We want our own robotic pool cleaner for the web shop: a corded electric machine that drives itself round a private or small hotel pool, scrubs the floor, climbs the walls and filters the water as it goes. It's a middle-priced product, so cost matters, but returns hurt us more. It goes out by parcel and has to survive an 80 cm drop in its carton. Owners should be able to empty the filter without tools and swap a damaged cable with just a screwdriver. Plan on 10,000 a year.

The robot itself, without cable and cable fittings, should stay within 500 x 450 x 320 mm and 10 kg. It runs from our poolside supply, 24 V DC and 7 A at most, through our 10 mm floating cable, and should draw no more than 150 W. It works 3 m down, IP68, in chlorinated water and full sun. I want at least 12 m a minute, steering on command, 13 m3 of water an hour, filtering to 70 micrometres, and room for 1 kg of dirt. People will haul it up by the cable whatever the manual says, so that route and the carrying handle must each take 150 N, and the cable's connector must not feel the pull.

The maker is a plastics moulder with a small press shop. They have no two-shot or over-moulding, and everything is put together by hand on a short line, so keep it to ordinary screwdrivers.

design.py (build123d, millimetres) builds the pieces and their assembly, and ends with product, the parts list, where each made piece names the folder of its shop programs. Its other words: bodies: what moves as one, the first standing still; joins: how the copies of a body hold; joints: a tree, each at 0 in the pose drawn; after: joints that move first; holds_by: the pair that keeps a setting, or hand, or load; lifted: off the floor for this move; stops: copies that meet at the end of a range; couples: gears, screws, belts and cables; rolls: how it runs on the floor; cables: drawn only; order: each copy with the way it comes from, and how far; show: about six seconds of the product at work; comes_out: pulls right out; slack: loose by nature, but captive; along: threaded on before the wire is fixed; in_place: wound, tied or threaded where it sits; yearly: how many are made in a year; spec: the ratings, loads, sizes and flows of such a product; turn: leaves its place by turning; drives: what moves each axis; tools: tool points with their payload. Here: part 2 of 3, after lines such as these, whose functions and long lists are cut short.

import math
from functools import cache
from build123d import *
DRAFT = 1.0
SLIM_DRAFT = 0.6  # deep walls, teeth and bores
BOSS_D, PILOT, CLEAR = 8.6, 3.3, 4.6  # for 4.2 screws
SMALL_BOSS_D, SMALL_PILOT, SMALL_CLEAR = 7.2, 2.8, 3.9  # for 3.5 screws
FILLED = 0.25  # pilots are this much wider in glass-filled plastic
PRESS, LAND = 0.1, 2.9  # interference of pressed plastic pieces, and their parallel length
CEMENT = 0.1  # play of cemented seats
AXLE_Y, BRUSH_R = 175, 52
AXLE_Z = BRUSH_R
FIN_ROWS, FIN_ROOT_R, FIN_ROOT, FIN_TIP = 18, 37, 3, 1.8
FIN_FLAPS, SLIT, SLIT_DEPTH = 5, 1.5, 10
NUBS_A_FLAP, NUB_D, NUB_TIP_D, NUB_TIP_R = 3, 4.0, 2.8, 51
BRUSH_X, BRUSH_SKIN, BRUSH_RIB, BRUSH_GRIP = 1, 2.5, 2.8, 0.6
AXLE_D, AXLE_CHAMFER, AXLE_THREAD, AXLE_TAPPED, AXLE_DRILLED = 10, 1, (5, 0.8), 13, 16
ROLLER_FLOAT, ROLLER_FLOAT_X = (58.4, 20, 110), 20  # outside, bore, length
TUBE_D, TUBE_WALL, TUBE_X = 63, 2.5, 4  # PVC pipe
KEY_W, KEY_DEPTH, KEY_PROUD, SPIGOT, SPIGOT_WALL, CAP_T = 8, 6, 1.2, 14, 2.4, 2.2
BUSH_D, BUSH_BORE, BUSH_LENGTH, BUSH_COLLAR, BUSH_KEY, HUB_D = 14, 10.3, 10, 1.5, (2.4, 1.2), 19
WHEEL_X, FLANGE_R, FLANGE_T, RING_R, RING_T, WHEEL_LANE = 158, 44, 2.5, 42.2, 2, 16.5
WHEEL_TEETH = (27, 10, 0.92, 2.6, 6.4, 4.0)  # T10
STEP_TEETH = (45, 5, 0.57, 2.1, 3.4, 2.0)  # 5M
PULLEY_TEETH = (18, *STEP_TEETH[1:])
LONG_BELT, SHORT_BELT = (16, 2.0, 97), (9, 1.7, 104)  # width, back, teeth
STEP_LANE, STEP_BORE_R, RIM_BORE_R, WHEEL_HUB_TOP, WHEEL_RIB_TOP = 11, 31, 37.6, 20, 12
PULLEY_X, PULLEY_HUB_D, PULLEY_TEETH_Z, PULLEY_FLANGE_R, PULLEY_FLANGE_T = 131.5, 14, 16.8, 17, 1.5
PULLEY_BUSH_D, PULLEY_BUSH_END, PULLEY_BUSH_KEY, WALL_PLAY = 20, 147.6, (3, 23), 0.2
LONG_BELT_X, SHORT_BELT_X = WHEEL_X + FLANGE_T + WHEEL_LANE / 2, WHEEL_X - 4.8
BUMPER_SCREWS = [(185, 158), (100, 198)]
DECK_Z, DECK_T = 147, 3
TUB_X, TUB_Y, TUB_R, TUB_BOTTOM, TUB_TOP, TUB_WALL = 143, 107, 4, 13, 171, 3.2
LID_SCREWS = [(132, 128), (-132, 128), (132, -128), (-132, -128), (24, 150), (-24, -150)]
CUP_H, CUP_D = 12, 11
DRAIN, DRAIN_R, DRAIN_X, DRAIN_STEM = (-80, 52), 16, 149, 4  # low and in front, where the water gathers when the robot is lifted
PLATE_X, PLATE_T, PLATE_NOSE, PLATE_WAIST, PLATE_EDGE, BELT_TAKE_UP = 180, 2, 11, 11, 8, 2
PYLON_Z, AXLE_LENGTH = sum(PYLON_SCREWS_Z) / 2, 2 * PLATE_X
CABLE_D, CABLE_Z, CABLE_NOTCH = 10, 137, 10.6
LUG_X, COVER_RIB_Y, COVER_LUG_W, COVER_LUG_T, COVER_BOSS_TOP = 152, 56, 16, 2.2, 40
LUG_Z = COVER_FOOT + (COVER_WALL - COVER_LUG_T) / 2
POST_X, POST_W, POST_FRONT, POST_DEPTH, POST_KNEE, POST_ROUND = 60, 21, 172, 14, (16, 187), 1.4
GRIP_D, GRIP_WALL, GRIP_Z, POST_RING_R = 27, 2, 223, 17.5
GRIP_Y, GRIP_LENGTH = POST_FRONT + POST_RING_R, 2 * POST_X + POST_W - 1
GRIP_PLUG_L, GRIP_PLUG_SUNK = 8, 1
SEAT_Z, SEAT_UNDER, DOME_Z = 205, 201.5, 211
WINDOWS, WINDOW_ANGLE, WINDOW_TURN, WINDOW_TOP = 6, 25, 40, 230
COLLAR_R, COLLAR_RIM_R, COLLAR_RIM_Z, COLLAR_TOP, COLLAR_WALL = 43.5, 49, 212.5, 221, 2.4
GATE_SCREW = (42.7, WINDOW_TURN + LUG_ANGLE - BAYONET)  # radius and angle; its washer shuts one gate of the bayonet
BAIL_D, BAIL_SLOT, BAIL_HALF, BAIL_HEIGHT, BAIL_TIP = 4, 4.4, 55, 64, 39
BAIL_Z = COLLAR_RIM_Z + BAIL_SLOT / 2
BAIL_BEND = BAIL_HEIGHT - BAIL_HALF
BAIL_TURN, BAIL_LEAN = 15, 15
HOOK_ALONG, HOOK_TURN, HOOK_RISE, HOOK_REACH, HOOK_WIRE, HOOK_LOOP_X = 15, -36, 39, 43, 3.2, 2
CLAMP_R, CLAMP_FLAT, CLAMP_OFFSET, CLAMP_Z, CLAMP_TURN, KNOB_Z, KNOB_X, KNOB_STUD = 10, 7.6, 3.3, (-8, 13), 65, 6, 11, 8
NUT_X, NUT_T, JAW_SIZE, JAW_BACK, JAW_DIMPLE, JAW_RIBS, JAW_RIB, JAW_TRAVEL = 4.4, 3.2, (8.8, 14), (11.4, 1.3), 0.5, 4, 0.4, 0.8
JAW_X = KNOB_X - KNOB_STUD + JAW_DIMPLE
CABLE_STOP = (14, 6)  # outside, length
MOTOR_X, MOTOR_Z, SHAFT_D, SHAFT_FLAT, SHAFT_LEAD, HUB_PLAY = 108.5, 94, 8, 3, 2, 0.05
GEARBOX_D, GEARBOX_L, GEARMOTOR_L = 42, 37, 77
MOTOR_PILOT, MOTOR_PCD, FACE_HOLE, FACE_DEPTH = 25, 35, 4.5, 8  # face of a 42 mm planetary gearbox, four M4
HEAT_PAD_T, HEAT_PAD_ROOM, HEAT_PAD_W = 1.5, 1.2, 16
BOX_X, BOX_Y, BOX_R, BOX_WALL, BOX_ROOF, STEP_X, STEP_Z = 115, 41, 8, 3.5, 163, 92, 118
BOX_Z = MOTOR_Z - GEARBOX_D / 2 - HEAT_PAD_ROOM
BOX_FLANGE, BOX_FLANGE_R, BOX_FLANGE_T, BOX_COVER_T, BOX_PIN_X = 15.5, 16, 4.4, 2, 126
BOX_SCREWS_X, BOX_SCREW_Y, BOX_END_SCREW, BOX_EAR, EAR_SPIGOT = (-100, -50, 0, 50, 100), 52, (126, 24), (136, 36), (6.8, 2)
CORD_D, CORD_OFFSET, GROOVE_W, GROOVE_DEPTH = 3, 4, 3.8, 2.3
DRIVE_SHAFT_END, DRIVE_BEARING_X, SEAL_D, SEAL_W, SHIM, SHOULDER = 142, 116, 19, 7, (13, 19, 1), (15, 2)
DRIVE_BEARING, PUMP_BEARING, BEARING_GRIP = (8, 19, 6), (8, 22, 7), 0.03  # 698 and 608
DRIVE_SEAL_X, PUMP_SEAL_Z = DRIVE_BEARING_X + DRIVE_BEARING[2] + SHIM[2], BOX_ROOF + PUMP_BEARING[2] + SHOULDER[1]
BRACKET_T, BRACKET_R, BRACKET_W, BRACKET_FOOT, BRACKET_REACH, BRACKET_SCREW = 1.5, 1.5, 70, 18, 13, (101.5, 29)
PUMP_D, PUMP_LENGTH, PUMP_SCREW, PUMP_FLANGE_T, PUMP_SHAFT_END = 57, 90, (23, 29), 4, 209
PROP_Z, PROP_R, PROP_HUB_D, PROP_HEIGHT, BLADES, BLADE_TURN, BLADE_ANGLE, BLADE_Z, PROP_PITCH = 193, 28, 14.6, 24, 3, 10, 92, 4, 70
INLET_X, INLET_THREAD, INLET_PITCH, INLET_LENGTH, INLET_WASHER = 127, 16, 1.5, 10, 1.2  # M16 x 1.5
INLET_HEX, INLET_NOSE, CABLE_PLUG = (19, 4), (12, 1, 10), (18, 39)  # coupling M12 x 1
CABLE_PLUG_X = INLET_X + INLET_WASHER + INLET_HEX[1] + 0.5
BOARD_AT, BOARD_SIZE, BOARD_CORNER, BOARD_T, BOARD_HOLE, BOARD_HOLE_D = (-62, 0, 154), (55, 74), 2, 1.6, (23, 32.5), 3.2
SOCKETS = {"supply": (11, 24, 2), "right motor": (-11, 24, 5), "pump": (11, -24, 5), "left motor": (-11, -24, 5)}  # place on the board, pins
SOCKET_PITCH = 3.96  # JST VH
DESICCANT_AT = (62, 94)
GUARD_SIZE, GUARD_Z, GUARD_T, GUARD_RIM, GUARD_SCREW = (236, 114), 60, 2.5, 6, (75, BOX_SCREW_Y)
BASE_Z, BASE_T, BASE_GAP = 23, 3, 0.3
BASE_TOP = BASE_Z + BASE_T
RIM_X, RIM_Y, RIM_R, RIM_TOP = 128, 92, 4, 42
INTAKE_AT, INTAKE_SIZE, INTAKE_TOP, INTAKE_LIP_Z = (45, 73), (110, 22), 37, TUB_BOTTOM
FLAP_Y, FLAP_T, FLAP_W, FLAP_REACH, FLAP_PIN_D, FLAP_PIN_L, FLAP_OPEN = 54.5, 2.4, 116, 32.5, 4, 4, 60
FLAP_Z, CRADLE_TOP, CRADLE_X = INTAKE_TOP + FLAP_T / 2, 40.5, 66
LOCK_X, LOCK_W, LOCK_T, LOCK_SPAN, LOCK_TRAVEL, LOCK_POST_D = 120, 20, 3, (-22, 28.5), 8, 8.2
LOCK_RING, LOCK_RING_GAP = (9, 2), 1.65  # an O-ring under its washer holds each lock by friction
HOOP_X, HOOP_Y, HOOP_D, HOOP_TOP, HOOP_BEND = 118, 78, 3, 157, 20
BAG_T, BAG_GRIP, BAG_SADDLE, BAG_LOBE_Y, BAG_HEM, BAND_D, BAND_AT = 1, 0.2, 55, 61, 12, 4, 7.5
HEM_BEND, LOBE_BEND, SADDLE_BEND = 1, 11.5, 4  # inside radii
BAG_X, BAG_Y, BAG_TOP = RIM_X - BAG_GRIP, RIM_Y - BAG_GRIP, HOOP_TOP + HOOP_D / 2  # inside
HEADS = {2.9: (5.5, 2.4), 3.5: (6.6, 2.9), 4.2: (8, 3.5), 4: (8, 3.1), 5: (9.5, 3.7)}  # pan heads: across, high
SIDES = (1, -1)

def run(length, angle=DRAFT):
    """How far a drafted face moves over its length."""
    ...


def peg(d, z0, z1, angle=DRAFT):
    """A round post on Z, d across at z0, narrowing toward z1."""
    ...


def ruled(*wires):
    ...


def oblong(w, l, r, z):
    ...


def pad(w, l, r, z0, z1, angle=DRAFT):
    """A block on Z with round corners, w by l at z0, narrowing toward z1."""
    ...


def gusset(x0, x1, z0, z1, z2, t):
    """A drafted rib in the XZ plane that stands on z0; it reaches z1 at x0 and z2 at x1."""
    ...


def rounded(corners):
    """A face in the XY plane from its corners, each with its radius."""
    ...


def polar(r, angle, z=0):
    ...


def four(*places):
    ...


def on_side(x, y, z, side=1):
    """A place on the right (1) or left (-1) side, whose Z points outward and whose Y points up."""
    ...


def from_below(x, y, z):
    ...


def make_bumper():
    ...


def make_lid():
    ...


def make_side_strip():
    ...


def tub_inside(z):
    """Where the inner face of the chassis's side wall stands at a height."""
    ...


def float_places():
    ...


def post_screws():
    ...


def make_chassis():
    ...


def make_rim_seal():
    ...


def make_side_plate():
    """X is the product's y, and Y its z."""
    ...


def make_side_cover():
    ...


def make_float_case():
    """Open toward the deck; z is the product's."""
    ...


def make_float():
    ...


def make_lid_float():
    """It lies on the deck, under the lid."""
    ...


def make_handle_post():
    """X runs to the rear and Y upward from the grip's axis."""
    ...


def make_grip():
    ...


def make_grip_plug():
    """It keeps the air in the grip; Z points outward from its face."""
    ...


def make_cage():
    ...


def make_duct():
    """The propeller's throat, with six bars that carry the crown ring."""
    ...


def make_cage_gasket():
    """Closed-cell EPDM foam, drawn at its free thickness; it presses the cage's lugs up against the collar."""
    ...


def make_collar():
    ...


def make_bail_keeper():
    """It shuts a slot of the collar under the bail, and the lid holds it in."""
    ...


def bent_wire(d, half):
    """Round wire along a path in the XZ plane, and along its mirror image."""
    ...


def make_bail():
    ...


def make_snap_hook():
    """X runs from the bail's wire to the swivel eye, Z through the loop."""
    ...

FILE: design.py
def make_cable_clamp():
    """Z runs along the cable, X toward the knob; the hook's eye lies round it at z = 0."""
    (low, high), shoulder, nut_floor = CLAMP_Z, -HOOK_WIRE / 2 - 0.1, KNOB_Z - 4.1
    with BuildPart() as clamp:
        add([peg(2 * CLAMP_R, shoulder, high, SLIM_DRAFT) & pad(3 * CLAMP_R, 2 * CLAMP_FLAT, 0, shoulder, high, SLIM_DRAFT), peg(2 * CLAMP_R + 3.2, shoulder, shoulder - 2)])
        with Locations((-CLAMP_OFFSET, 0)):
            add(peg(CABLE_D + 3.8, shoulder - 2, low))
            add([peg(CABLE_D + 0.3, shoulder, z, -SLIM_DRAFT) for z in CLAMP_Z], mode=Mode.SUBTRACT)
        # Slots for the jaw and for an M4 nut
        for front, wide in ((-CLAMP_OFFSET, JAW_SIZE[0]), (JAW_X - JAW_BACK[1] - JAW_TRAVEL, JAW_BACK[0])):
            add(Pos((front + NUT_X - 0.5) / 2, 0) * pad(NUT_X - 0.5 - front, wide + 0.3, 0, KNOB_Z - JAW_SIZE[1] / 2, high, -SLIM_DRAFT), mode=Mode.SUBTRACT)
        add(Pos(NUT_X + NUT_T - 2.5, 0) * pad(5, 7.2, 0, nut_floor, high, -SLIM_DRAFT), mode=Mode.SUBTRACT)
        add(on_side(0, 0, KNOB_Z) * peg(4.4, 0, KNOB_X, 0), mode=Mode.SUBTRACT)
    return clamp.part


def make_clamp_jaw():
    """A ribbed saddle that spreads the knob's 190 N over the cable at 1.5 MPa. Z points to the knob, Y along the cable."""
    (wide, long), back = JAW_SIZE, JAW_X
    axis = Plane.XZ.location * Pos(0, -CLAMP_OFFSET)
    with BuildPart() as jaw:
        add([pad(wide, long, 0, back, 0), pad(JAW_BACK[0], long, 0, back, back - JAW_BACK[1])])  # its back keeps it in the clamp, and stops it before the jacket is crushed
        add(axis * peg(CABLE_D + JAW_RIB, -long, long, 0), mode=Mode.SUBTRACT)
        with Locations(*[axis * Pos(0, 0, (k - (JAW_RIBS - 1) / 2) * long / JAW_RIBS) for k in range(JAW_RIBS)]):
            add(Solid.make_torus((CABLE_D + JAW_RIB) / 2 + 0.4, JAW_RIB + 0.4) & Pos(0, CABLE_D / 2) * pad(wide - 2, CABLE_D, 0, -1, 1, 0))
        add(peg(4.2, back, back - JAW_DIMPLE, 0), mode=Mode.SUBTRACT)
    return jaw.part


def make_knob():
    with BuildPart() as knob:
        with BuildSketch(Plane.XY.offset(3.2)):
            Circle(10.5)
            with PolarLocations(14, 6):
                Circle(5, mode=Mode.SUBTRACT)
        extrude(amount=6)
        add([peg(8, 0, 3.2, 0), peg(4, 0, -KNOB_STUD, 0)])
    return knob.part


# ---------------------------------------------------------------- rollers, wheels and belts


def tip_radius(teeth):
    return teeth[0] * teeth[1] / math.tau - teeth[2]


def toothed(teeth, z0, z1):
    """A timing pulley's body, drafted from z0 to z1, with a groove toward +Y."""
    count, _, _, depth, mouth, floor = teeth

    def outline(z, less):
        r, edges = tip_radius(teeth) - less, []
        lip, foot = math.degrees(math.asin((mouth + less) / 2 / r)), math.degrees(math.atan((floor + less) / 2 / (r - depth)))
        for k in range(count):
            a, b = 90 + 360 * k / count, 90 + 360 * (k + 1) / count
            groove = [polar(r, a - lip, z), polar(r - depth, a - foot, z), polar(r - depth, a + foot, z), polar(r, a + lip, z)]
            edges += [*map(Edge.make_line, groove, groove[1:]), Edge.make_three_point_arc(groove[3], polar(r, (a + b) / 2, z), polar(r, b - lip, z))]
        return Wire(edges)

    return ruled(outline(z0, 0), outline(z1, run(z1 - z0, SLIM_DRAFT + 0.2)))


def press_seat(d, z0, z1):
    """A short parallel land at z0, then a cone that leads it in."""
    land = z0 + math.copysign(LAND, z1 - z0)
    return peg(d, z0, land, 0).fuse(peg(d, land, z1, 1.5))


def bush_keys(z0, way, play=0):
    """Two keys under a bush's collar; with play, their notches in the hub."""
    return pad(BUSH_KEY[0] + play, HUB_D - 1 + 10 * play, 0, z0, z0 + way * (BUSH_KEY[1] + play), 0)


def spigot(z0, way):
    """What is cemented into a roller tube."""
    d, tip = TUBE_D - 2 * TUBE_WALL - CEMENT, z0 + SPIGOT * way
    return peg(d, z0, tip) - peg(d - 2 * SPIGOT_WALL, tip, z0)


def wheel(step):
    """Z points outward from the inner flange; step is the width of the short belt's lane."""
    top, web = FLANGE_T + WHEEL_LANE, FLANGE_T - step
    with BuildPart() as body:
        add([peg(2 * FLANGE_R, 0, FLANGE_T, 0), toothed(WHEEL_TEETH, FLANGE_T, top)])
        add(peg(2 * RIM_BORE_R, top, FLANGE_T), mode=Mode.SUBTRACT)
        if step:
            add(toothed(STEP_TEETH, 0, -step))
            add(peg(2 * STEP_BORE_R, FLANGE_T, web), mode=Mode.SUBTRACT)
        add([spigot(-step, -1), peg(HUB_D, web, WHEEL_HUB_TOP)])
        with PolarLocations(0, 6):
            add(gusset(HUB_D / 2 - 1.5, (STEP_BORE_R if step else RIM_BORE_R) + 1, web, WHEEL_HUB_TOP - 1, FLANGE_T if step else WHEEL_RIB_TOP, 1.8))
        with PolarLocations(TUBE_D / 2 + KEY_PROUD - 2.4, 2), GridLocations(0, KEY_W - 2.4, 1, 2):  # split keys: they pass the tube's notches and lie between the brush's ribs
            add(pad(4.8, 2.2, 0, -step, 0.5 - step - KEY_DEPTH))
        seat = WHEEL_HUB_TOP - BUSH_LENGTH
        add([press_seat(BUSH_D - PRESS, WHEEL_HUB_TOP, seat), peg(BUSH_D - 0.3, seat, -step, -DRAFT), bush_keys(WHEEL_HUB_TOP, -1, 0.2)], mode=Mode.SUBTRACT)
    return body.part


def make_front_wheel():
    return wheel(0)


def make_drive_wheel():
    return wheel(STEP_LANE)


def make_wheel_ring():
    """The outer flange; its lip centres it in the wheel's rim."""
    lip = RIM_BORE_R - 0.1
    with BuildPart() as ring:
        with BuildSketch(Plane.XZ):
            Polygon((RING_R, 0), (RING_R, RING_T - 0.6), (RING_R - 0.6, RING_T), (28, RING_T), (28, 0), (lip - 2, 0), (lip - 1.9, -2.5), (lip - 0.4, -2.5), (lip, 0), align=None)
        revolve(axis=Axis.Z)
    return ring.part


def make_bush():
    with BuildPart() as bush:
        add([press_seat(BUSH_D, 0, -BUSH_LENGTH), peg(HUB_D, 0, BUSH_COLLAR, 0), bush_keys(0, -1)])
        chamfer(bush.edges().sort_by(Axis.Z)[0], 0.3)
        add([peg(BUSH_BORE, 0, -BUSH_LENGTH, -SLIM_DRAFT), peg(BUSH_BORE, 0, BUSH_COLLAR, -15)], mode=Mode.SUBTRACT)
    return bush.part


def make_tube_cap():
    with BuildPart() as cap:
        add([peg(TUBE_D - 1, 0, -CAP_T, 0), spigot(0, 1), peg(HUB_D, 0, BUSH_LENGTH - CAP_T)])
        with PolarLocations(0, 6):
            add(gusset(HUB_D / 2 - 1.5, TUBE_D / 2 - TUBE_WALL - 1.5, 0, 7, 7, 1.6))
        add([press_seat(BUSH_D - PRESS, -CAP_T, BUSH_LENGTH - CAP_T), bush_keys(-CAP_T, 1, 0.2)], mode=Mode.SUBTRACT)
        with PolarLocations(18, 6, 30):  # the tube floods and drains through these
            add(peg(9, -CAP_T, 0, 0), mode=Mode.SUBTRACT)
    return cap.part


def tube_length(step):
    return WHEEL_X - step - TUBE_X


def roller_tube(step):
    with BuildPart() as tube:
        with BuildSketch():
            Circle(TUBE_D / 2)
            Circle(TUBE_D / 2 - TUBE_WALL, mode=Mode.SUBTRACT)
        extrude(amount=tube_length(step))
        with Locations((0, 0, tube_length(step))):
            Box(TUBE_D + 2, KEY_W, 2 * KEY_DEPTH, mode=Mode.SUBTRACT)
    return tube.part


def make_front_tube():
    return roller_tube(0)


def make_rear_tube():
    return roller_tube(STEP_LANE)


def make_roller_float():
    outside, bore, length = ROLLER_FLOAT
    return make_ring(bore, outside, length)


def brush_length(step):
    return WHEEL_X - step - 2 * BRUSH_X


@cache
def brush(step):
    """85 Shore A, stretched over its tube."""
    length, bore = brush_length(step), FIN_ROOT_R - BRUSH_SKIN
    pitch = length / FIN_FLAPS / NUBS_A_FLAP
    nub = Solid.make_cone(NUB_D / 2, NUB_TIP_D / 2, NUB_TIP_R - FIN_ROOT_R + 1, Plane.YZ.offset(FIN_ROOT_R - 1))
    with BuildPart() as sleeve:
        with BuildSketch():
            Circle(FIN_ROOT_R)
            with PolarLocations(0, FIN_ROWS, 180 / FIN_ROWS):
                Polygon((FIN_ROOT_R - 1, -FIN_ROOT / 2), (BRUSH_R, -FIN_TIP / 2), (BRUSH_R, FIN_TIP / 2), (FIN_ROOT_R - 1, FIN_ROOT / 2), align=None)
            Circle(bore, mode=Mode.SUBTRACT)
            with PolarLocations((bore + 1 + TUBE_D / 2 - BRUSH_GRIP) / 2, FIN_ROWS, 180 / FIN_ROWS):
                Rectangle(bore + 1 - TUBE_D / 2 + BRUSH_GRIP, BRUSH_RIB)
        extrude(amount=length)
        with BuildSketch(*[Plane.XY.offset(length * k / FIN_FLAPS) for k in range(1, FIN_FLAPS)]):
            Circle(BRUSH_R + 1)
            Circle(BRUSH_R - SLIT_DEPTH, mode=Mode.SUBTRACT)
        extrude(amount=SLIT / 2, both=True, mode=Mode.SUBTRACT)
        add([Location((0, 0, (k + 0.5) * pitch), (0, 0, 360 * row / FIN_ROWS)) * nub for row in range(FIN_ROWS) for k in range(FIN_FLAPS * NUBS_A_FLAP)])
    return sleeve.part


def make_front_brush():
    return brush(0)


def make_rear_brush():
    return brush(STEP_LANE)


def make_axle():
    d, pitch = AXLE_THREAD
    half, core = AXLE_LENGTH / 2, (d - pitch) / 2
    end = [(0, half - AXLE_DRILLED - core * math.tan(math.radians(31))), (core, half - AXLE_DRILLED), (core, half - AXLE_TAPPED), (d / 2, half - AXLE_TAPPED),
           (d / 2, half - 0.2), (d / 2 + 0.2, half), (AXLE_D / 2 - AXLE_CHAMFER / 2, half), (AXLE_D / 2, half - AXLE_CHAMFER)]
    with BuildPart() as axle:
        with BuildSketch(Plane.XZ):
            Polygon(*end, *[(r, -z) for r, z in end[::-1]], align=None)
        revolve(axis=Axis.Z)
    return axle.part


def flatted(play, z0, z1, angle=0):
    """A motor shaft's end, or the bore for it, with its flat toward +X."""
    return peg(SHAFT_D + 2 * play, z0, z1, -angle) - Pos(SHAFT_FLAT + play + 5, 0) * pad(10, 10, 0, z0, z1, angle)


def make_motor_pulley():
    """Stainless steel; its ground hub runs in the pulley bush, close beside the belt."""
    seat, flange = DRIVE_SHAFT_END - PULLEY_X, WHEEL_X - PULLEY_X
    with BuildPart() as pulley:
        add([peg(PULLEY_HUB_D, 0.6, PULLEY_TEETH_Z, 0), peg(PULLEY_HUB_D, 0.6, 0, 30)])
        add([toothed(PULLEY_TEETH, flange, PULLEY_TEETH_Z), peg(2 * PULLEY_FLANGE_R, flange, flange + PULLEY_FLANGE_T, 0)])
        add([flatted(HUB_PLAY / 2, seat, 0), peg(SHAFT_D + 1, 0, 0.5, 45), peg(4.4, seat, flange, 0)], mode=Mode.SUBTRACT)
        add([peg(9, seat + 3, flange, -DRAFT), peg(19.6, PULLEY_TEETH_Z + 2.5, flange + PULLEY_FLANGE_T, -DRAFT)], mode=Mode.SUBTRACT)
    return pulley.part


def make_pulley_bush():
    """It bears in the mouth of the motor box's boss and fills the hole in the chassis's wall; its keys stop on the boss. Z is the product's x."""
    ends = (PULLEY_X, PULLEY_BUSH_END)
    with BuildPart() as bush:
        add([*(peg(PULLEY_BUSH_D - HUB_PLAY, DRIVE_SHAFT_END, end, SLIM_DRAFT) for end in ends), pad(*PULLEY_BUSH_KEY, 0, DRIVE_SHAFT_END, PULLEY_BUSH_END)])
        add([peg(PULLEY_HUB_D + 0.15, DRIVE_SHAFT_END, end, -SLIM_DRAFT) for end in ends], mode=Mode.SUBTRACT)
        chamfer(bush.faces().sort_by(Axis.Z)[0].outer_wire().edges() + bush.faces().sort_by(Axis.Z)[-1].inner_wires()[0].edges(), 0.5)
    return bush.part


def belt_loop(wheels, grow):
    """The line round two wheels (centre, teeth), grow outside their tips, counterclockwise."""
    (a, ra), (b, rb) = ((Vector(centre), tip_radius(teeth) + grow) for centre, teeth in wheels)
    way, open_ = math.degrees(math.atan2((b - a).Y, (b - a).X)), math.degrees(math.acos((ra - rb) / (b - a).length))
    first = Edge.make_three_point_arc(*(a + polar(ra, way + t) for t in (open_, 180, -open_)))
    second = Edge.make_three_point_arc(*(b + polar(rb, way + t) for t in (-open_, 0, open_)))
    return [first, Edge.make_line(first @ 1, second @ 0), second, Edge.make_line(second @ 1, first @ 0)]


def belt(wheels, sizes):
    """A toothed belt in the product's Y and Z; its teeth are drawn on the free runs."""
    (width, back, _), (_, pitch, _, depth, mouth, floor) = sizes, wheels[0][1]
    with BuildPart() as band:
        with BuildSketch():
            add(Face(Wire(belt_loop(wheels, back))))
            add(Face(Wire(belt_loop(wheels, 0))), mode=Mode.SUBTRACT)
            for span in belt_loop(wheels, 0)[1::2]:
                count = int(span.length / pitch) - 2
                with Locations(*[Location(span @ (0.5 + (k - (count - 1) / 2) * pitch / span.length), math.degrees(math.atan2((span % 0).Y, (span % 0).X))) for k in range(count)]):
                    Polygon((0.45 - mouth / 2, -0.1), (mouth / 2 - 0.45, -0.1), (floor / 2 - 0.3, depth - 0.1), (0.3 - floor / 2, depth - 0.1), align=None)
        extrude(amount=width / 2, both=True)
    return band.part


def make_long_belt():
    return belt([((-AXLE_Y, AXLE_Z), WHEEL_TEETH), ((AXLE_Y, AXLE_Z), WHEEL_TEETH)], LONG_BELT)


def make_short_belt():
    return belt([((0, MOTOR_Z), PULLEY_TEETH), ((AXLE_Y, AXLE_Z), STEP_TEETH)], SHORT_BELT)


def make_drain_valve():
    """An umbrella valve; z is the product's x."""
    seat, inner, r = DRAIN_X - 1.2, tub_inside(DRAIN[1]), DRAIN_STEM / 2
    with BuildPart() as valve:
        with BuildSketch(Plane.XZ):
            Polygon((0, inner - 5), (r - 0.6, inner - 5), (r + 0.6, inner - 1), (r + 0.6, inner), (r, inner), (r, seat), (DRAIN_R, seat), (DRAIN_R, seat + 1), (4, seat + 1.8), (0, seat + 1.8), align=None)
        revolve(axis=Axis.Z)
    return valve.part


# ---------------------------------------------------------------- motor unit


def box_body(grow, z0=BOX_Z):
    """The motor box's hollow, grown into the wall: tall in the middle, stepped down over the gearboxes."""
    wider = 2 * (grow + run(BOX_Z - z0))
    z, fall = STEP_Z + grow, run(80, SLIM_DRAFT) * bool(grow)  # outside, the steps fall toward the ends
    outlines = [[(side * (STEP_X + grow + out), -100, up) for out, up in ((0, z), (80, z - fall), (80, z + 80), (-run(80), z + 80))] for side in SIDES]
    steps = [Solid.extrude(Face(Wire.make_polygon(outline)), (0, 200, 0)) for outline in outlines]
    return pad(2 * BOX_X + wider, 2 * BOX_Y + wider, BOX_R + wider / 2, z0, BOX_ROOF + grow).cut(*steps)


def box_ring(offset, z0, z1, angle=DRAFT):
    return pad(2 * (BOX_X + offset), 2 * (BOX_Y + offset), min(BOX_R + offset, BOX_FLANGE_R), z0, z1, angle)


def box_screws():
    return [(x, side * BOX_SCREW_Y) for x in BOX_SCREWS_X for side in (1, -1)] + four(BOX_END_SCREW)


def board_screws():
    return [(BOARD_AT[0] + x, y) for x, y in four(BOARD_HOLE)]


@cache
def make_motor_box():
    flange_top, roof, (spigot_d, spigot_h) = BOX_Z + BOX_FLANGE_T, BOX_ROOF + BOX_WALL, EAR_SPIGOT
    seal_end, seal_top, shoulder_z = DRIVE_SEAL_X + SEAL_W, PUMP_SEAL_Z + SEAL_W + 1.5, BOX_ROOF + PUMP_BEARING[2]
    drives = [on_side(0, 0, MOTOR_Z, side) for side in SIDES]
    with BuildPart() as box:
        add([box_body(BOX_WALL), box_ring(BOX_FLANGE, BOX_Z, flange_top)])
        for x, y in four(BOX_EAR):
            add(Pos(x - math.copysign(3, x), y) * pad(17, 12, 4, BOX_Z, flange_top))
        with Locations(*box_screws(), *four(GUARD_SCREW)):
            add(peg(SMALL_BOSS_D, flange_top, BOX_Z + 12))
        with Locations(*[Location((x, 0), (0, 0, turn)) for x in BOX_SCREWS_X for turn in (90, -90) if abs(x) < STEP_X]):
            add(gusset(BOX_Y, BOX_SCREW_Y - 2.4, flange_top, BOX_ROOF, flange_top + 8, 2.8))
        with Locations(*drives):
            add(peg(SEAL_D + 8, DRIVE_BEARING_X, DRIVE_SHAFT_END, SLIM_DRAFT))
        with Locations(on_side(0, 0, CABLE_Z)):
            add([peg(INLET_THREAD + 6.4, INLET_X, STEP_X + 1, -SLIM_DRAFT), Pos(0, -13) * pad(2.8, 8, 0, STEP_X + 1, BOX_X + 2, SLIM_DRAFT)])
        add([peg(PUMP_BEARING[1] + 7, roof, PUMP_SEAL_Z), peg(SEAL_D + 7, PUMP_SEAL_Z, seal_top)])
        with Locations(*four(PUMP_SCREW)):
            add(peg(BOSS_D, roof, BOX_ROOF + 12.5))
        with Locations(*four(BRACKET_SCREW)):
            add(peg(SMALL_BOSS_D, STEP_Z + BOX_WALL - 1, STEP_Z + 11.5))
        with Locations((BOX_PIN_X, 0), (-BOX_PIN_X, 0)):
            add(peg(SMALL_CLEAR - 0.3, BOX_Z, BOX_Z - BOX_COVER_T, 8))
        add(box_body(0), mode=Mode.SUBTRACT)
        with Locations(*board_screws()):
            add(peg(6, BOX_ROOF, BOARD_AT[2]))
            add(peg(2.3 + FILLED, BOARD_AT[2], BOX_ROOF, SLIM_DRAFT), mode=Mode.SUBTRACT)
        # Seats for bearings 698 and 608, shaft seals 8 x 19 x 7 and the pulley bushes, each with its lead-in, and for a socket M16 x 1.5
        with Locations(*drives):
            add([peg(SHOULDER[0], MOTOR_X, seal_end, 0), peg(SEAL_D - BEARING_GRIP, DRIVE_BEARING_X, seal_end, 0), peg(SEAL_D + 0.5, PULLEY_X, seal_end, 15),
                 peg(PULLEY_BUSH_D, PULLEY_X, DRIVE_SHAFT_END, 0), peg(PULLEY_BUSH_D + 1, DRIVE_SHAFT_END, DRIVE_SHAFT_END - 1, 30)], mode=Mode.SUBTRACT)
        add([peg(PUMP_BEARING[1] + 1, BOX_ROOF, BOX_ROOF + 1, 45), peg(PUMP_BEARING[1] - BEARING_GRIP, BOX_ROOF, shoulder_z, 0), peg(SHOULDER[0], shoulder_z, PUMP_SEAL_Z, 0),
             peg(SEAL_D, PUMP_SEAL_Z, seal_top, 0), peg(SEAL_D + 1.2, seal_top, seal_top - 2, 22)], mode=Mode.SUBTRACT)
        with Locations(on_side(0, 0, CABLE_Z)):
            add([peg(INLET_THREAD, INLET_X, INLET_X - INLET_LENGTH - 3, 0), peg(INLET_THREAD - INLET_PITCH + 0.2, INLET_X, STEP_X - 2, SLIM_DRAFT)], mode=Mode.SUBTRACT)
        add(box_ring(CORD_OFFSET + GROOVE_W / 2, BOX_Z, BOX_Z + GROOVE_DEPTH) - box_ring(CORD_OFFSET - GROOVE_W / 2, BOX_Z, BOX_Z + GROOVE_DEPTH, -DRAFT), mode=Mode.SUBTRACT)
        for places, d, z0, z1 in (([*box_screws(), *four(GUARD_SCREW)], SMALL_PILOT, BOX_Z + 12, BOX_Z), (four(BOX_EAR), CLEAR, BOX_Z, flange_top),
                                  (four(PUMP_SCREW), PILOT, BOX_ROOF, BOX_ROOF + 10), (four(BRACKET_SCREW), SMALL_PILOT, STEP_Z, STEP_Z + 9)):
            with Locations(*places):
                add(peg(d + FILLED, z0, z1, SLIM_DRAFT), mode=Mode.SUBTRACT)
        for x, y in four(BOX_EAR):  # seats for the chassis's spigots, round on the right and long on the left
            seat = peg(spigot_d + 0.2, BOX_Z, BOX_Z + spigot_h) if x > 0 else pad(spigot_d + 1.4, spigot_d + 0.2, spigot_d / 2 - 0.1, BOX_Z, BOX_Z + spigot_h)
            add(Pos(x, y) * seat, mode=Mode.SUBTRACT)
    return box.part


def cover_holes():
    return [*box_screws(), *four(GUARD_SCREW), (BOX_PIN_X, 0), (-BOX_PIN_X, 0)]


def make_box_cover():
    """Stainless sheet: it passes the motors' heat to the water that the pump draws over it."""
    with BuildPart() as cover:
        add(box_ring(BOX_FLANGE, 0, BOX_COVER_T, 0))
        with Locations(*cover_holes()):
            add(peg(SMALL_CLEAR, 0, BOX_COVER_T, 0), mode=Mode.SUBTRACT)
    return cover.part


def heat_pad_outline():
    quadrant = [(MOTOR_X, HEAT_PAD_W / 2, 2), (PUMP_D / 2, HEAT_PAD_W / 2, 2), (PUMP_D / 2, PUMP_D / 2, 16)]
    half = quadrant + [(-x, y, r) for x, y, r in quadrant[::-1]]
    return half + [(-x, -y, r) for x, y, r in half]


def make_heat_pad():
    """Soft gap filler of 3 W/m K, drawn at its free thickness; all three motors press into it."""
    with BuildPart() as filler:
        extrude(rounded(heat_pad_outline()), HEAT_PAD_T)
    return filler.part


def make_guard():
    """Keeps the bag off the motor box."""
    (w, l), top = GUARD_SIZE, GUARD_Z + GUARD_T
    with BuildPart() as guard:
        add(pad(w, l, 10, GUARD_Z + GUARD_RIM, GUARD_Z))
        add(pad(w - 4.4, l - 4.4, 8, GUARD_Z + GUARD_RIM, top), mode=Mode.SUBTRACT)
        with Locations(*four(GUARD_SCREW)):
            add(peg(SMALL_BOSS_D + 1, top, BOX_Z - BOX_COVER_T))
            add(peg(SMALL_CLEAR, GUARD_Z, BOX_Z, -SLIM_DRAFT), mode=Mode.SUBTRACT)
        with BuildSketch(Plane.XY.offset(GUARD_Z)):
            with GridLocations(24, 10, 9, 9):
                Rectangle(20, 6.5)
        extrude(amount=GUARD_T, mode=Mode.SUBTRACT)
    return guard.part


def cord_loop(d, w, l, r):
    with BuildPart() as loop:
        with BuildSketch(Plane.XZ):
            with Locations((w / 2, 0)):
                Circle(d / 2)
        sweep(path=oblong(w, l, r, 0))
    return loop.part


def make_box_seal():
    return cord_loop(CORD_D, 2 * (BOX_X + CORD_OFFSET), 2 * (BOX_Y + CORD_OFFSET), BOX_R + CORD_OFFSET)


def motor_screws():
    return [polar(MOTOR_PCD / 2, 45 + 90 * k) for k in range(4)]


def make_motor_bracket():
    """Z runs along the motor's shaft from the gearbox's face, Y upward."""
    top = STEP_Z - MOTOR_Z
    with BuildPart() as bracket:
        with BuildSketch(Plane.YZ) as section:
            Polygon((-BRACKET_FOOT, 0), (top - BRACKET_T, 0), (top - BRACKET_T, -BRACKET_REACH), (top, -BRACKET_REACH), (top, BRACKET_T), (-BRACKET_FOOT, BRACKET_T), align=None)
            for corner, radius in (((top - BRACKET_T, 0, 0), BRACKET_R), ((top, BRACKET_T, 0), BRACKET_R + BRACKET_T)):
                fillet(section.vertices().sort_by_distance(corner)[0], radius)
        extrude(amount=BRACKET_W / 2, both=True)
        add([peg(MOTOR_PILOT + 0.2, 0, BRACKET_T, 0), *(Pos(place) * peg(FACE_HOLE, 0, BRACKET_T, 0) for place in motor_screws())], mode=Mode.SUBTRACT)
        with Locations(*[Location((side * BRACKET_SCREW[1], top, BRACKET_SCREW[0] - MOTOR_X), (90, 0, 0)) for side in (1, -1)]):
            add(peg(SMALL_CLEAR, 0, BRACKET_T, 0), mode=Mode.SUBTRACT)
    return bracket.part


def make_gearmotor():
    """Two planetary stages and a flat brushless motor with its driver."""
    with BuildPart() as case:
        add([peg(GEARBOX_D, 0, -GEARBOX_L, 0), peg(GEARBOX_D - 3, 0, -GEARMOTOR_L, 0), peg(GEARBOX_D, -GEARBOX_L - 2, -GEARMOTOR_L, 0), peg(MOTOR_PILOT, 0, 2, 0)])
        with Locations((0, GEARBOX_D / 2 - 2, -70)):  # terminal block
            Box(12, 6, 7)
        add([peg(SHAFT_D + 0.1, 2, -20.5, 0), *(Pos(place) * peg(4, 0, -FACE_DEPTH, 0) for place in motor_screws())], mode=Mode.SUBTRACT)
    return case.part


def motor_shaft(z0, z1, flat):
    """Its end is coned and its flat runs out in a ramp, so that a seal's lip slides over both."""
    with BuildPart() as shaft:
        add([peg(SHAFT_D, z0, z1 - SHAFT_LEAD, 0), peg(SHAFT_D, z1 - SHAFT_LEAD, z1, 20)])
        with BuildSketch(Plane.XZ):
            Polygon((SHAFT_FLAT, z1), (SHAFT_FLAT, z1 - flat), (SHAFT_D - SHAFT_FLAT, z1 - flat - 2 * SHAFT_LEAD), (SHAFT_D - SHAFT_FLAT, z1), align=None)
        extrude(amount=SHAFT_D, both=True, mode=Mode.SUBTRACT)
        add(peg(4, z1, z1 - 11, 0), mode=Mode.SUBTRACT)
    return shaft.part


def make_drive_shaft():
    return motor_shaft(-20, DRIVE_SHAFT_END - MOTOR_X, DRIVE_SHAFT_END - PULLEY_X)


def make_pump_motor():
    """Brushless, with its driver in the end cap."""
    with BuildPart() as case:
        add([pad(60, 70, 6, 0, -PUMP_FLANGE_T, 0), peg(PUMP_D, 0, -PUMP_LENGTH, 0)])
        with Locations((0, PUMP_D / 2, -62)):  # terminal block
            Box(12, 12, 8)
        add([peg(SHAFT_D + 0.1, 0, -78, 0), peg(45, -11, -69, 0), peg(16, 0, -1, 0)], mode=Mode.SUBTRACT)
        with Locations(*four(PUMP_SCREW)):
            add(peg(CLEAR, 0, -PUMP_FLANGE_T, 0), mode=Mode.SUBTRACT)
    return case.part


def make_pump_rotor():
    with BuildPart() as rotor:
        add([motor_shaft(-77.5, PUMP_SHAFT_END - BOX_ROOF, PUMP_SHAFT_END - PROP_Z + 0.5), peg(44, -11.5, -68.5, 0)])
    return rotor.part


def blade_height(angle):
    return BLADE_Z + PROP_PITCH * angle / 360


def blade_section(angle, tip):
    """Under the blade the hub is drafted downward."""
    z, r = blade_height(angle), PROP_HUB_D / 2
    corners = [(r - 1, 0), (r + 0.15, 0), (r + 0.15 + run(z), z - 1.7), (tip, z - 0.8), (tip, z + 0.8), (r - 1, z + 1.8)]
    return Wire.make_polygon([polar(reach, -angle, height) for reach, height in corners])


def make_propeller():
    """Three blades on a left-hand helix: turned counterclockwise, it throws the water upward."""
    seat, reach = PUMP_SHAFT_END - PROP_Z, [PROP_R - 5, PROP_R - 1.5, *[PROP_R] * 6, PROP_R - 1]
    blade = Solid.make_loft([blade_section(BLADE_ANGLE * k / (len(reach) - 1), tip) for k, tip in enumerate(reach)])
    with BuildPart() as propeller:
        add(peg(PROP_HUB_D, 0, PROP_HEIGHT))
        with PolarLocations(0, BLADES, BLADE_TURN):
            add(blade)
        add([flatted(HUB_PLAY, seat, 0, SLIM_DRAFT), peg(SHAFT_D + 1, 0, 0.8, 45), peg(4.4, seat, PROP_HEIGHT, 0), peg(9, seat + 3, PROP_HEIGHT, -DRAFT)], mode=Mode.SUBTRACT)
    return propeller.part


def make_ring(bore, outside, width):
    """A washer, or one ring of a bearing."""
    with BuildPart() as ring:
        with BuildSketch():
            Circle(outside / 2)
            Circle(bore / 2, mode=Mode.SUBTRACT)
        extrude(amount=width)
    return ring.part


def make_shaft_seal():
    r, lip = SEAL_D / 2 + 0.12, SHAFT_D / 2 - 0.1
    with BuildPart() as seal:
        with BuildSketch(Plane.XZ):
            Polygon((lip, 0.8), (5.4, 0), (r, 0), (r, SEAL_W), (r - 1.5, SEAL_W), (r - 1.5, 2), (6, 2), (6, 6), (4.6, 6), (lip, 5), (5, 2.5), align=None)
        revolve(axis=Axis.Z)
    return seal.part

def make_cable_socket():
    (across, thick), (nose_d, _, nose_l) = INLET_HEX, INLET_NOSE
    with BuildPart() as socket:
        with BuildSketch():
            RegularPolygon(across / 2, 6, major_radius=False)
        extrude(amount=thick)
        add([peg(INLET_THREAD, 0, -INLET_LENGTH - INLET_WASHER, 0), peg(nose_d, thick, thick + nose_l, 0)])
        add(peg(8, -INLET_LENGTH - INLET_WASHER, -4, 0), mode=Mode.SUBTRACT)
    return socket.part


def make_cable_plug():
    """Its coupling nut fills the hole in the chassis's wall and is turned from outside."""
    (d, length), (nose_d, _, nose_l) = CABLE_PLUG, INLET_NOSE
    with BuildPart() as plug:
        add([peg(d, 0, 22, 0), peg(d - 2, 22, length - 8, 0), peg(d - 2, length - 8, length, 12)])
        add([peg(nose_d, 0, nose_l - 0.5, 0), peg(CABLE_D, length, length - 10, 0)], mode=Mode.SUBTRACT)
    return plug.part


def make_board():
    with BuildPart() as board:
        with BuildSketch():
            RectangleRounded(*BOARD_SIZE, BOARD_CORNER)
            with Locations(*four(BOARD_HOLE)):
                Circle(BOARD_HOLE_D / 2, mode=Mode.SUBTRACT)
            for x, y, pins in SOCKETS.values():
                with Locations((x, y)), GridLocations(SOCKET_PITCH, 0, pins, 1):
                    Circle(0.85, mode=Mode.SUBTRACT)
        extrude(amount=BOARD_T)
    return board.part


def make_socket(pins):
    wide = pins * SOCKET_PITCH
    with BuildPart() as socket:
        add([pad(wide, 8.5, 0, 0, 3.2, 0), Pos(0, 3.6) * pad(wide - 4, 1.3, 0, 3.2, 9.4, 0)])  # the wall keys the plug
        with GridLocations(SOCKET_PITCH, 0, pins, 1):
            add(pad(1.1, 1.1, 0, -3.7, 10.9, 0))
    return socket.part


def make_plug(pins):
    with BuildPart() as plug:
        add(Pos(0, -0.7) * pad(pins * SOCKET_PITCH, 7.1, 0, 3.2, 16.5, 0))
        with GridLocations(SOCKET_PITCH, 0, pins, 1):
            add(pad(1.06, 1.06, 0, 3.2, 11.5, 0), mode=Mode.SUBTRACT)
    return plug.part


def make_desiccant():
    with BuildPart() as packet:
        add(pad(44, 30, 4, 0, -8, 12))
    return packet.part


# ---------------------------------------------------------------- base plate and filter


def flap_places():
    """The hinge of the rear flap and of the front one; Y points to the flap's free edge."""
    return [Rot(0, 0, turn) * Pos(INTAKE_AT[0], FLAP_Y, FLAP_Z) for turn in (0, 180)]


def cradle_screws():
    return [(place * Pos(x, 0, CRADLE_TOP - FLAP_Z)).position for place in flap_places() for x in (CRADLE_X, -CRADLE_X)]


def base_grow():
    """The plate follows the chassis's drafted wall at its own height."""
    return tub_inside(BASE_TOP) - TUB_X - BASE_GAP


@cache
def make_base_plate():
    w, l = INTAKE_SIZE
    post_z = BASE_Z - LOCK_T - LOCK_RING_GAP
    with BuildPart() as plate:
        add(pad(2 * (TUB_X + base_grow()), 2 * (TUB_Y + base_grow()), TUB_R + base_grow(), BASE_Z, BASE_TOP))
        add(pad(2 * RIM_X, 2 * RIM_Y, RIM_R, BASE_TOP, RIM_TOP) - pad(2 * RIM_X - 5.2, 2 * RIM_Y - 5.2, RIM_R - 2.6, BASE_TOP, RIM_TOP, -DRAFT))
        with GridLocations(0, 72, 1, 2):
            add(pad(2 * RIM_X, 2, 0, BASE_Z, INTAKE_LIP_Z + 1))
        with GridLocations(60, 0, 3, 1):
            add(pad(2, 73, 0, BASE_Z, INTAKE_LIP_Z + 1))
        for turn in (Rot(0, 0, 0), Rot(0, 0, 180)):
            with Locations(turn * Pos(*INTAKE_AT)):
                add([pad(w + 5, l + 5, 5.5, BASE_TOP, INTAKE_TOP), pad(w + 5, l + 5, 5.5, BASE_Z, INTAKE_LIP_Z)])
                add([pad(w, l, 3, BASE_Z, z, -DRAFT) for z in (INTAKE_TOP, INTAKE_LIP_Z)], mode=Mode.SUBTRACT)
            for way in (1, -1):  # open cradles for the flap's pins
                with Locations(turn * Pos(INTAKE_AT[0] + way * (FLAP_W / 2 + 1.5), FLAP_Y)):
                    add(pad(2.4, 9.4, 0, BASE_TOP, CRADLE_TOP))
                    add([on_side(0, 0, FLAP_Z) * peg(FLAP_PIN_D + 0.3, -2, 2, 0), pad(4, FLAP_PIN_D + 0.3, 0, FLAP_Z, RIM_TOP, -DRAFT)], mode=Mode.SUBTRACT)
            with Locations(turn * Pos(LOCK_X, 0)):
                add([peg(LOCK_POST_D, BASE_Z, post_z), peg(BOSS_D, BASE_TOP, BASE_TOP + 9), *(Pos(-2, way * (LOCK_W / 2 + 1.3)) * pad(46, 2, 0, BASE_Z, post_z) for way in (1, -1))])
                add(peg(PILOT, post_z, BASE_TOP + 6.5, SLIM_DRAFT), mode=Mode.SUBTRACT)
        with Locations(*[(place.X, place.Y) for place in cradle_screws()]):
            add(peg(SMALL_BOSS_D, CRADLE_TOP, BASE_TOP, -DRAFT))
            add(peg(SMALL_PILOT, CRADLE_TOP, BASE_TOP, SLIM_DRAFT), mode=Mode.SUBTRACT)
        with Locations(*four((HOOP_X, HOOP_Y))):
            add(peg(SMALL_BOSS_D + 0.6, BASE_TOP, RIM_TOP))
            add([peg(HOOP_D + CEMENT, BASE_TOP, RIM_TOP, -SLIM_DRAFT), peg(HOOP_D + 1, RIM_TOP, RIM_TOP - 1, 45)], mode=Mode.SUBTRACT)
    return plate.part


def make_flap():
    """The flow lifts it until its tails meet the base plate; it drops shut when the pump stops."""
    tail = (FLAP_Z - BASE_TOP - FLAP_T / 2 * math.cos(math.radians(FLAP_OPEN))) / math.sin(math.radians(FLAP_OPEN))
    with BuildPart() as flap:
        with BuildSketch():
            with Locations((0, FLAP_REACH / 2)):
                RectangleRounded(FLAP_W, FLAP_REACH, 3)
            with GridLocations(FLAP_W - 30, 0, 2, 1):
                Rectangle(12, 2 * tail)
        extrude(amount=FLAP_T / 2, both=True)
        Cylinder(FLAP_PIN_D / 2, FLAP_W + 2 * FLAP_PIN_L, rotation=(0, 90, 0))
    return flap.part


def make_slide_lock():
    """Locked, with its post at the origin and its bolt toward +X."""
    back, tip = LOCK_SPAN
    with BuildPart() as lock:
        add(Pos((back + tip) / 2, 0) * pad(tip - back, LOCK_W, 2, 0, -LOCK_T))
        add(Pos(back + 2, 0) * pad(3, LOCK_W - 4, 1, -LOCK_T, TUB_BOTTOM - BASE_Z, 3))
        add(Location((tip, 0, -LOCK_T), (0, -25, 0)) * Box(6, LOCK_W + 2, 1.6, mode=Mode.PRIVATE), mode=Mode.SUBTRACT)
        with BuildSketch():
            with Locations((LOCK_TRAVEL / 2, 0)):
                RectangleRounded(LOCK_TRAVEL + LOCK_POST_D + 0.04, LOCK_POST_D + 0.4, LOCK_POST_D / 2 - 0.2)
        extrude(amount=-LOCK_T, mode=Mode.SUBTRACT)
    return lock.part


def make_lock_ring():
    with BuildPart() as ring:
        Torus(sum(LOCK_RING) / 2, LOCK_RING[1] / 2)
    return ring.part


def make_bag_hoop():
    with BuildLine(Plane.XZ) as half:
        FilletPolyline((HOOP_X, BASE_TOP), (HOOP_X, HOOP_TOP), (0, HOOP_TOP), radius=HOOP_BEND)
    return bent_wire(HOOP_D, half.edges())


def bag_path():
    """The inside of the cloth from the middle of the saddle to the hem: y, z, the fold's inside radius, and 1 where it turns up or -1 where down."""
    lobe_y = BAG_LOBE_Y + BAG_T
    return [(lobe_y, BAG_SADDLE, SADDLE_BEND, 1), (lobe_y, BAG_TOP, LOBE_BEND, -1), (BAG_Y, BAG_TOP, LOBE_BEND, -1), (BAG_Y, BASE_TOP, HEM_BEND, 1)]


def bag_outline(grow):
    """Corners and radii of the two lobes, grow outside the cloth's inner face."""
    half = [(y + way * grow, z + grow, r + (BAG_T - grow if turn > 0 else grow)) for (y, z, r, turn), way in zip(bag_path(), (-1, -1, 1, 1))]
    return [(-y, z, r) for y, z, r in half[::-1]] + half


def make_filter_bag():
    """Polyester of 70 micrometres: one strip, folded over both hoops and under the motor box."""
    edge, flat = RIM_Y + BAG_HEM, BAG_Y + BAG_T + HEM_BEND
    inner, outer = ([(-edge, BASE_TOP + grow, 0), *bag_outline(grow), (edge, BASE_TOP + grow, 0)] for grow in (0, BAG_T))
    with BuildPart() as bag:
        extrude(Plane.YZ * rounded([*inner, *outer[::-1]]), BAG_X, both=True)
        with Locations(*[(0, side * (edge + flat) / 2) for side in SIDES]):
            add(pad(2 * (RIM_X + BAG_HEM), edge - flat, 0, BASE_TOP, BASE_TOP + BAG_T, 0))
    return bag.part


def make_bag_end():
    """Sewn to each edge of the strip; its hem is folded outward."""
    fold, edge = BAG_T + HEM_BEND, RIM_X + BAG_HEM
    lobes = [(y, max(z, BASE_TOP + fold), r * (z > BASE_TOP + fold)) for y, z, r in bag_outline(BAG_T)]
    hem = [(BAG_X, BASE_TOP + fold + 1, 0), (BAG_X, BASE_TOP, fold), (edge, BASE_TOP, 0), (edge, BASE_TOP + BAG_T, 0), (BAG_X + BAG_T, BASE_TOP + BAG_T, HEM_BEND), (BAG_X + BAG_T, BASE_TOP + fold + 1, 0)]
    with BuildPart() as end:
        extrude(Plane.YZ.offset(BAG_X) * rounded(lobes), BAG_T, dir=(1, 0, 0))
        extrude(Plane.XZ * rounded(hem), BAG_Y + BAG_T, both=True)
        add(Pos((BAG_X + fold + edge) / 2, 0) * pad(edge - BAG_X - fold, 2 * (BAG_Y + fold), 0, BASE_TOP, BASE_TOP + BAG_T, 0))
    return end.part


def make_bag_band():
    """A sponge cord in the hem, drawn at its free size; the chassis's ledge squeezes it by a quarter."""
    return cord_loop(BAND_D, 2 * (RIM_X + BAND_AT), 2 * (RIM_Y + BAND_AT), BAND_AT)


def make_screw(d, length):
    """A pan head screw with a cross recess; those for plastics are pointed."""
    (across, high), point = HEADS[d], (0.8 * d, 0.1 * d) if d % 1 else (0.12 * d, 0.39 * d)
    with BuildPart() as screw:
        with BuildSketch(Plane.XZ):
            Polygon((0, -length), (point[1], -length), (d / 2, point[0] - length), (d / 2, 0), (across / 2, 0), (across / 2, 0.55 * high), (across / 3, high), (0, high), align=None)
        revolve(axis=Axis.Z)
        with PolarLocations(0, 2, angular_range=180):
            add(pad(d, 0.22 * d, 0, 0.45 * high, high, 0), mode=Mode.SUBTRACT)
    return screw.part


def make_nut():
    with BuildPart() as nut:
        with BuildSketch():
            RegularPolygon(3.5, 6, major_radius=False, rotation=90)
            Circle(2, mode=Mode.SUBTRACT)
        extrude(amount=NUT_T)
    return nut.part


ROLLERS = [(side, y, step) for y, step in ((-AXLE_Y, 0), (AXLE_Y, STEP_LANE)) for side in SIDES]  # front right, front left, rear right, rear left
BAIL_PLACE = Location((0, 0, BAIL_Z), (0, 0, BAIL_TURN)) * Rot(-BAIL_LEAN, 0, 0)
HOOK_PLACE = Pos((BAIL_PLACE * Location((0, 0, BAIL_BEND), (0, HOOK_ALONG, 0)) * Pos(0, 0, BAIL_HALF)).position) * Rot(0, 0, HOOK_TURN) * Rot(90, 0, HOOK_RISE)
CLAMP_PLACE = HOOK_PLACE * Location((HOOK_REACH, 0, 0), (-90, 0, CLAMP_TURN))
BOARD_PLACE = from_below(*BOARD_AT)
SOCKET_PLACES = {name: BOARD_PLACE * Pos(x, y, BOARD_T) for name, (x, y, _) in SOCKETS.items()}
MOTOR_SOCKETS = [place for name, place in SOCKET_PLACES.items() if name != "supply"]
MOTOR_PLACES = [on_side(MOTOR_X, 0, MOTOR_Z, side) for side in SIDES]
LOCK_PLACES = [Rot(0, 0, turn) * Pos(LOCK_X, 0, BASE_Z) for turn in (0, 180)]
DESICCANT_PLACE = Location((DESICCANT_AT[0], BOX_Y - run(DESICCANT_AT[1] - BOX_Z), DESICCANT_AT[1]), (DRAFT - 90, 0, 0))
WASHER_T, BIG_WASHER_T = 1, 1.2

if __name__ == "__main__":
    cover, strip, post, case, foam, valve = make_side_cover(), make_side_strip(), make_handle_post(), make_float_case(), make_float(), make_drain_valve()
    front_wheel, drive_wheel, ring, bush, cap, axle = make_front_wheel(), make_drive_wheel(), make_wheel_ring(), make_bush(), make_tube_cap(), make_axle()
    front_tube, rear_tube, front_brush, rear_brush = make_front_tube(), make_rear_tube(), make_front_brush(), make_rear_brush()
    pulley, long_belt, short_belt = make_motor_pulley(), make_long_belt(), make_short_belt()
    side_plate, pulley_bush, roller_float, lid_float = make_side_plate(), make_pulley_bush(), make_roller_float(), make_lid_float()
    grip_plug, keeper, bag_end = make_grip_plug(), make_bail_keeper(), make_bag_end()
    bracket, gearmotor, shaft, seal, shim = make_motor_bracket(), make_gearmotor(), make_drive_shaft(), make_shaft_seal(), make_ring(*SHIM)
    motor_socket, motor_plug = make_socket(5), make_plug(5)
    outer_ring, inner_ring = make_ring(12, *DRIVE_BEARING[1:]), make_ring(SHAFT_D, 11.9, DRIVE_BEARING[2])
    flap, lock, hoop = make_flap(), make_slide_lock(), make_bag_hoop()
    washer, big_washer, lock_ring = make_ring(4.3, 12, WASHER_T), make_ring(5.3, 15, BIG_WASHER_T), make_lock_ring()
    shell_screw, unit_screw, guard_screw, axle_screw = make_screw(4.2, 13), make_screw(4.2, 16), make_screw(3.5, 19), make_screw(5, 12)
    box_screw, short_screw, board_screw = make_screw(3.5, 13), make_screw(3.5, 9.5), make_screw(2.9, 9.5)
    face_screw, hub_screw = make_screw(4, 8), make_screw(4, 12)
    assembly = Compound(children=[
        Location() * make_chassis(),  # Chassis-1
        Location() * make_bumper(),  # Bumper-1
        Location() * make_lid(),  # Lid-1
        Location() * make_rim_seal(),  # Rim seal-1
        *[on_side(PLATE_X, 0, 0, side) * side_plate for side in SIDES],  # Side plate
        *[Rot(0, 0, turn) * strip for turn in (0, 180)],  # Side strip
        *[Rot(0, 0, turn) * cover for turn in (0, 180)],  # Side cover
        *[place * case for place in float_places()],  # Float case
        *[place * foam for place in float_places()],  # Float
        *[Rot(0, 0, turn) * lid_float for turn in (0, 180)],  # Lid float
        *[on_side(side * POST_X, GRIP_Y, GRIP_Z) * post for side in SIDES],  # Handle post
        on_side(0, GRIP_Y, GRIP_Z) * make_grip(),  # Grip-1
        *[on_side(GRIP_LENGTH / 2 - GRIP_PLUG_SUNK, GRIP_Y, GRIP_Z, side) * grip_plug for side in SIDES],  # Grip plug
        Rot(0, 0, WINDOW_TURN) * make_duct(),  # Duct-1
        Rot(0, 0, WINDOW_TURN) * make_cage(),  # Cage-1
        Pos(0, 0, SEAT_Z) * make_cage_gasket(),  # Cage gasket-1
        Rot(0, 0, BAIL_TURN) * make_collar(),  # Collar-1
        BAIL_PLACE * make_bail(),  # Bail-1
        *[Rot(0, 0, BAIL_TURN + turn) * keeper for turn in (0, 180)],  # Bail keeper
        HOOK_PLACE * make_snap_hook(),  # Snap hook-1
        CLAMP_PLACE * make_cable_clamp(),  # Cable clamp-1
        CLAMP_PLACE * Pos(-CLAMP_OFFSET, 0, CLAMP_Z[0] - CABLE_STOP[1]) * make_ring(CABLE_D, *CABLE_STOP),  # Cable stop-1
        CLAMP_PLACE * on_side(0, 0, KNOB_Z) * make_clamp_jaw(),  # Clamp jaw-1
        CLAMP_PLACE * on_side(NUT_X, 0, KNOB_Z) * make_nut(),  # Clamp nut-1
        CLAMP_PLACE * on_side(KNOB_X, 0, KNOB_Z) * make_knob(),  # Clamp knob-1
        *[on_side(0, y, AXLE_Z) * axle for y in (-AXLE_Y, AXLE_Y)],  # Axle
        *[on_side(WHEEL_X, -AXLE_Y, AXLE_Z, side) * front_wheel for side in SIDES],  # Front wheel
        *[on_side(WHEEL_X, AXLE_Y, AXLE_Z, side) * drive_wheel for side in SIDES],  # Drive wheel
        *[on_side(WHEEL_X + FLANGE_T + WHEEL_LANE, y, AXLE_Z, side) * ring for side, y, _ in ROLLERS],  # Wheel ring
        *[on_side(WHEEL_X + WHEEL_HUB_TOP, y, AXLE_Z, side) * bush for side, y, _ in ROLLERS],  # Bush
        *[on_side(CAP_T - TUBE_X, y, AXLE_Z, -side) * bush for side, y, _ in ROLLERS],  # Bush
        *[on_side(TUBE_X, y, AXLE_Z, side) * cap for side, y, _ in ROLLERS],  # Tube cap
        *[on_side(TUBE_X, -AXLE_Y, AXLE_Z, side) * front_tube for side in SIDES],  # Front tube
        *[on_side(TUBE_X, AXLE_Y, AXLE_Z, side) * rear_tube for side in SIDES],  # Rear tube
        *[on_side(ROLLER_FLOAT_X, y, AXLE_Z, side) * roller_float for side, y, _ in ROLLERS],  # Roller float
        *[on_side(BRUSH_X, -AXLE_Y, AXLE_Z, side) * front_brush for side in SIDES],  # Front brush
        *[on_side(BRUSH_X, AXLE_Y, AXLE_Z, side) * rear_brush for side in SIDES],  # Rear brush
        *[on_side(PULLEY_X, 0, MOTOR_Z, side) * pulley for side in SIDES],  # Motor pulley
        *[on_side(0, 0, MOTOR_Z, side) * pulley_bush for side in SIDES],  # Pulley bush
        *[on_side(side * LONG_BELT_X, 0, 0) * long_belt for side in SIDES],  # Long belt
        *[on_side(side * SHORT_BELT_X, 0, 0) * short_belt for side in SIDES],  # Short belt
        *[on_side(0, *DRAIN, side) * valve for side in SIDES],  # Drain valve
        Location() * make_motor_box(),  # Motor box-1
        Pos(0, 0, BOX_Z - BOX_COVER_T) * make_box_cover(),  # Box cover-1
        Pos(0, 0, BOX_Z) * make_heat_pad(),  # Heat pad-1
        Pos(0, 0, BOX_Z + GROOVE_DEPTH - CORD_D / 2) * make_box_seal(),  # Box seal-1
        Location() * make_guard(),  # Guard-1
        *[place * bracket for place in MOTOR_PLACES],  # Motor bracket
        *[place * gearmotor for place in MOTOR_PLACES],  # Gearmotor
        *[place * shaft for place in MOTOR_PLACES],  # Drive shaft
        *[on_side(DRIVE_BEARING_X, 0, MOTOR_Z, side) * outer_ring for side in SIDES],  # Drive bearing outer
        *[on_side(DRIVE_BEARING_X, 0, MOTOR_Z, side) * inner_ring for side in SIDES],  # Drive bearing inner
        *[on_side(DRIVE_BEARING_X + DRIVE_BEARING[2], 0, MOTOR_Z, side) * shim for side in SIDES],  # Shim
        *[on_side(DRIVE_SEAL_X, 0, MOTOR_Z, side) * seal for side in SIDES],  # Shaft seal
        Pos(0, 0, PUMP_SEAL_Z) * seal,  # Shaft seal-3
        Pos(0, 0, BOX_ROOF) * make_ring(12.6, *PUMP_BEARING[1:]),  # Pump bearing outer-1
        Pos(0, 0, BOX_ROOF) * make_ring(SHAFT_D, 12.5, PUMP_BEARING[2]),  # Pump bearing inner-1
        Pos(0, 0, BOX_ROOF) * make_pump_motor(),  # Pump motor-1
        Pos(0, 0, BOX_ROOF) * make_pump_rotor(),  # Pump rotor-1
        Pos(0, 0, PROP_Z) * make_propeller(),  # Propeller-1
        on_side(INLET_X + INLET_WASHER, 0, CABLE_Z) * make_cable_socket(),  # Cable socket-1
        on_side(INLET_X, 0, CABLE_Z) * make_ring(INLET_THREAD, INLET_THREAD + 5, INLET_WASHER + 0.2),  # Socket washer-1
        on_side(CABLE_PLUG_X, 0, CABLE_Z) * make_cable_plug(),  # Cable plug-1
        BOARD_PLACE * make_board(),  # Board-1
        SOCKET_PLACES["supply"] * make_socket(2),  # Socket-1
        SOCKET_PLACES["supply"] * make_plug(2),  # Plug-1
        *[place * motor_socket for place in MOTOR_SOCKETS],  # Motor socket
        *[place * motor_plug for place in MOTOR_SOCKETS],  # Motor plug
        DESICCANT_PLACE * make_desiccant(),  # Desiccant-1
        Location() * make_base_plate(),  # Base plate-1
        *[place * flap for place in flap_places()],  # Flap
        *[place * lock for place in LOCK_PLACES],  # Slide lock
        *[Pos(0, y) * hoop for y in (HOOP_Y, -HOOP_Y)],  # Bag hoop
        Location() * make_filter_bag(),  # Filter bag-1
        *[Rot(0, 0, turn) * bag_end for turn in (0, 180)],  # Bag end
        Pos(0, 0, BASE_TOP + BAG_T + BAND_D / 2 - 0.1) * make_bag_band(),  # Bag band-1
        *[Pos(place) * washer for place in cradle_screws()],  # Flap washer
        Pos(polar(*GATE_SCREW, COLLAR_TOP)) * washer,  # Flap washer-5
        *[place * Pos(0, 0, -LOCK_T - LOCK_RING_GAP / 2) * lock_ring for place in LOCK_PLACES],  # Lock ring
        *[place * from_below(0, 0, -LOCK_T - LOCK_RING_GAP) * big_washer for place in LOCK_PLACES],  # Lock washer
        *[from_below(x, y, DECK_Z) * shell_screw for x, y in four(*BUMPER_SCREWS)],  # Shell screw
        *[from_below(x, y, DECK_Z + CUP_H) * shell_screw for x, y in LID_SCREWS],  # Shell screw
        *[from_below(x, y, BOX_ROOF - PUMP_FLANGE_T) * shell_screw for x, y in four(PUMP_SCREW)],  # Shell screw
        *[place * from_below(0, 0, -LOCK_T - LOCK_RING_GAP - BIG_WASHER_T) * shell_screw for place in LOCK_PLACES],  # Shell screw
        *[from_below(x, y, LUG_Z) * shell_screw for x, y in four((LUG_X, COVER_RIB_Y))],  # Shell screw
        *[Pos(x, y, BOX_Z + BOX_FLANGE_T) * unit_screw for x, y in four(BOX_EAR)],  # Unit screw
        *[from_below(x, y, DECK_Z) * unit_screw for x, y in post_screws()],  # Unit screw
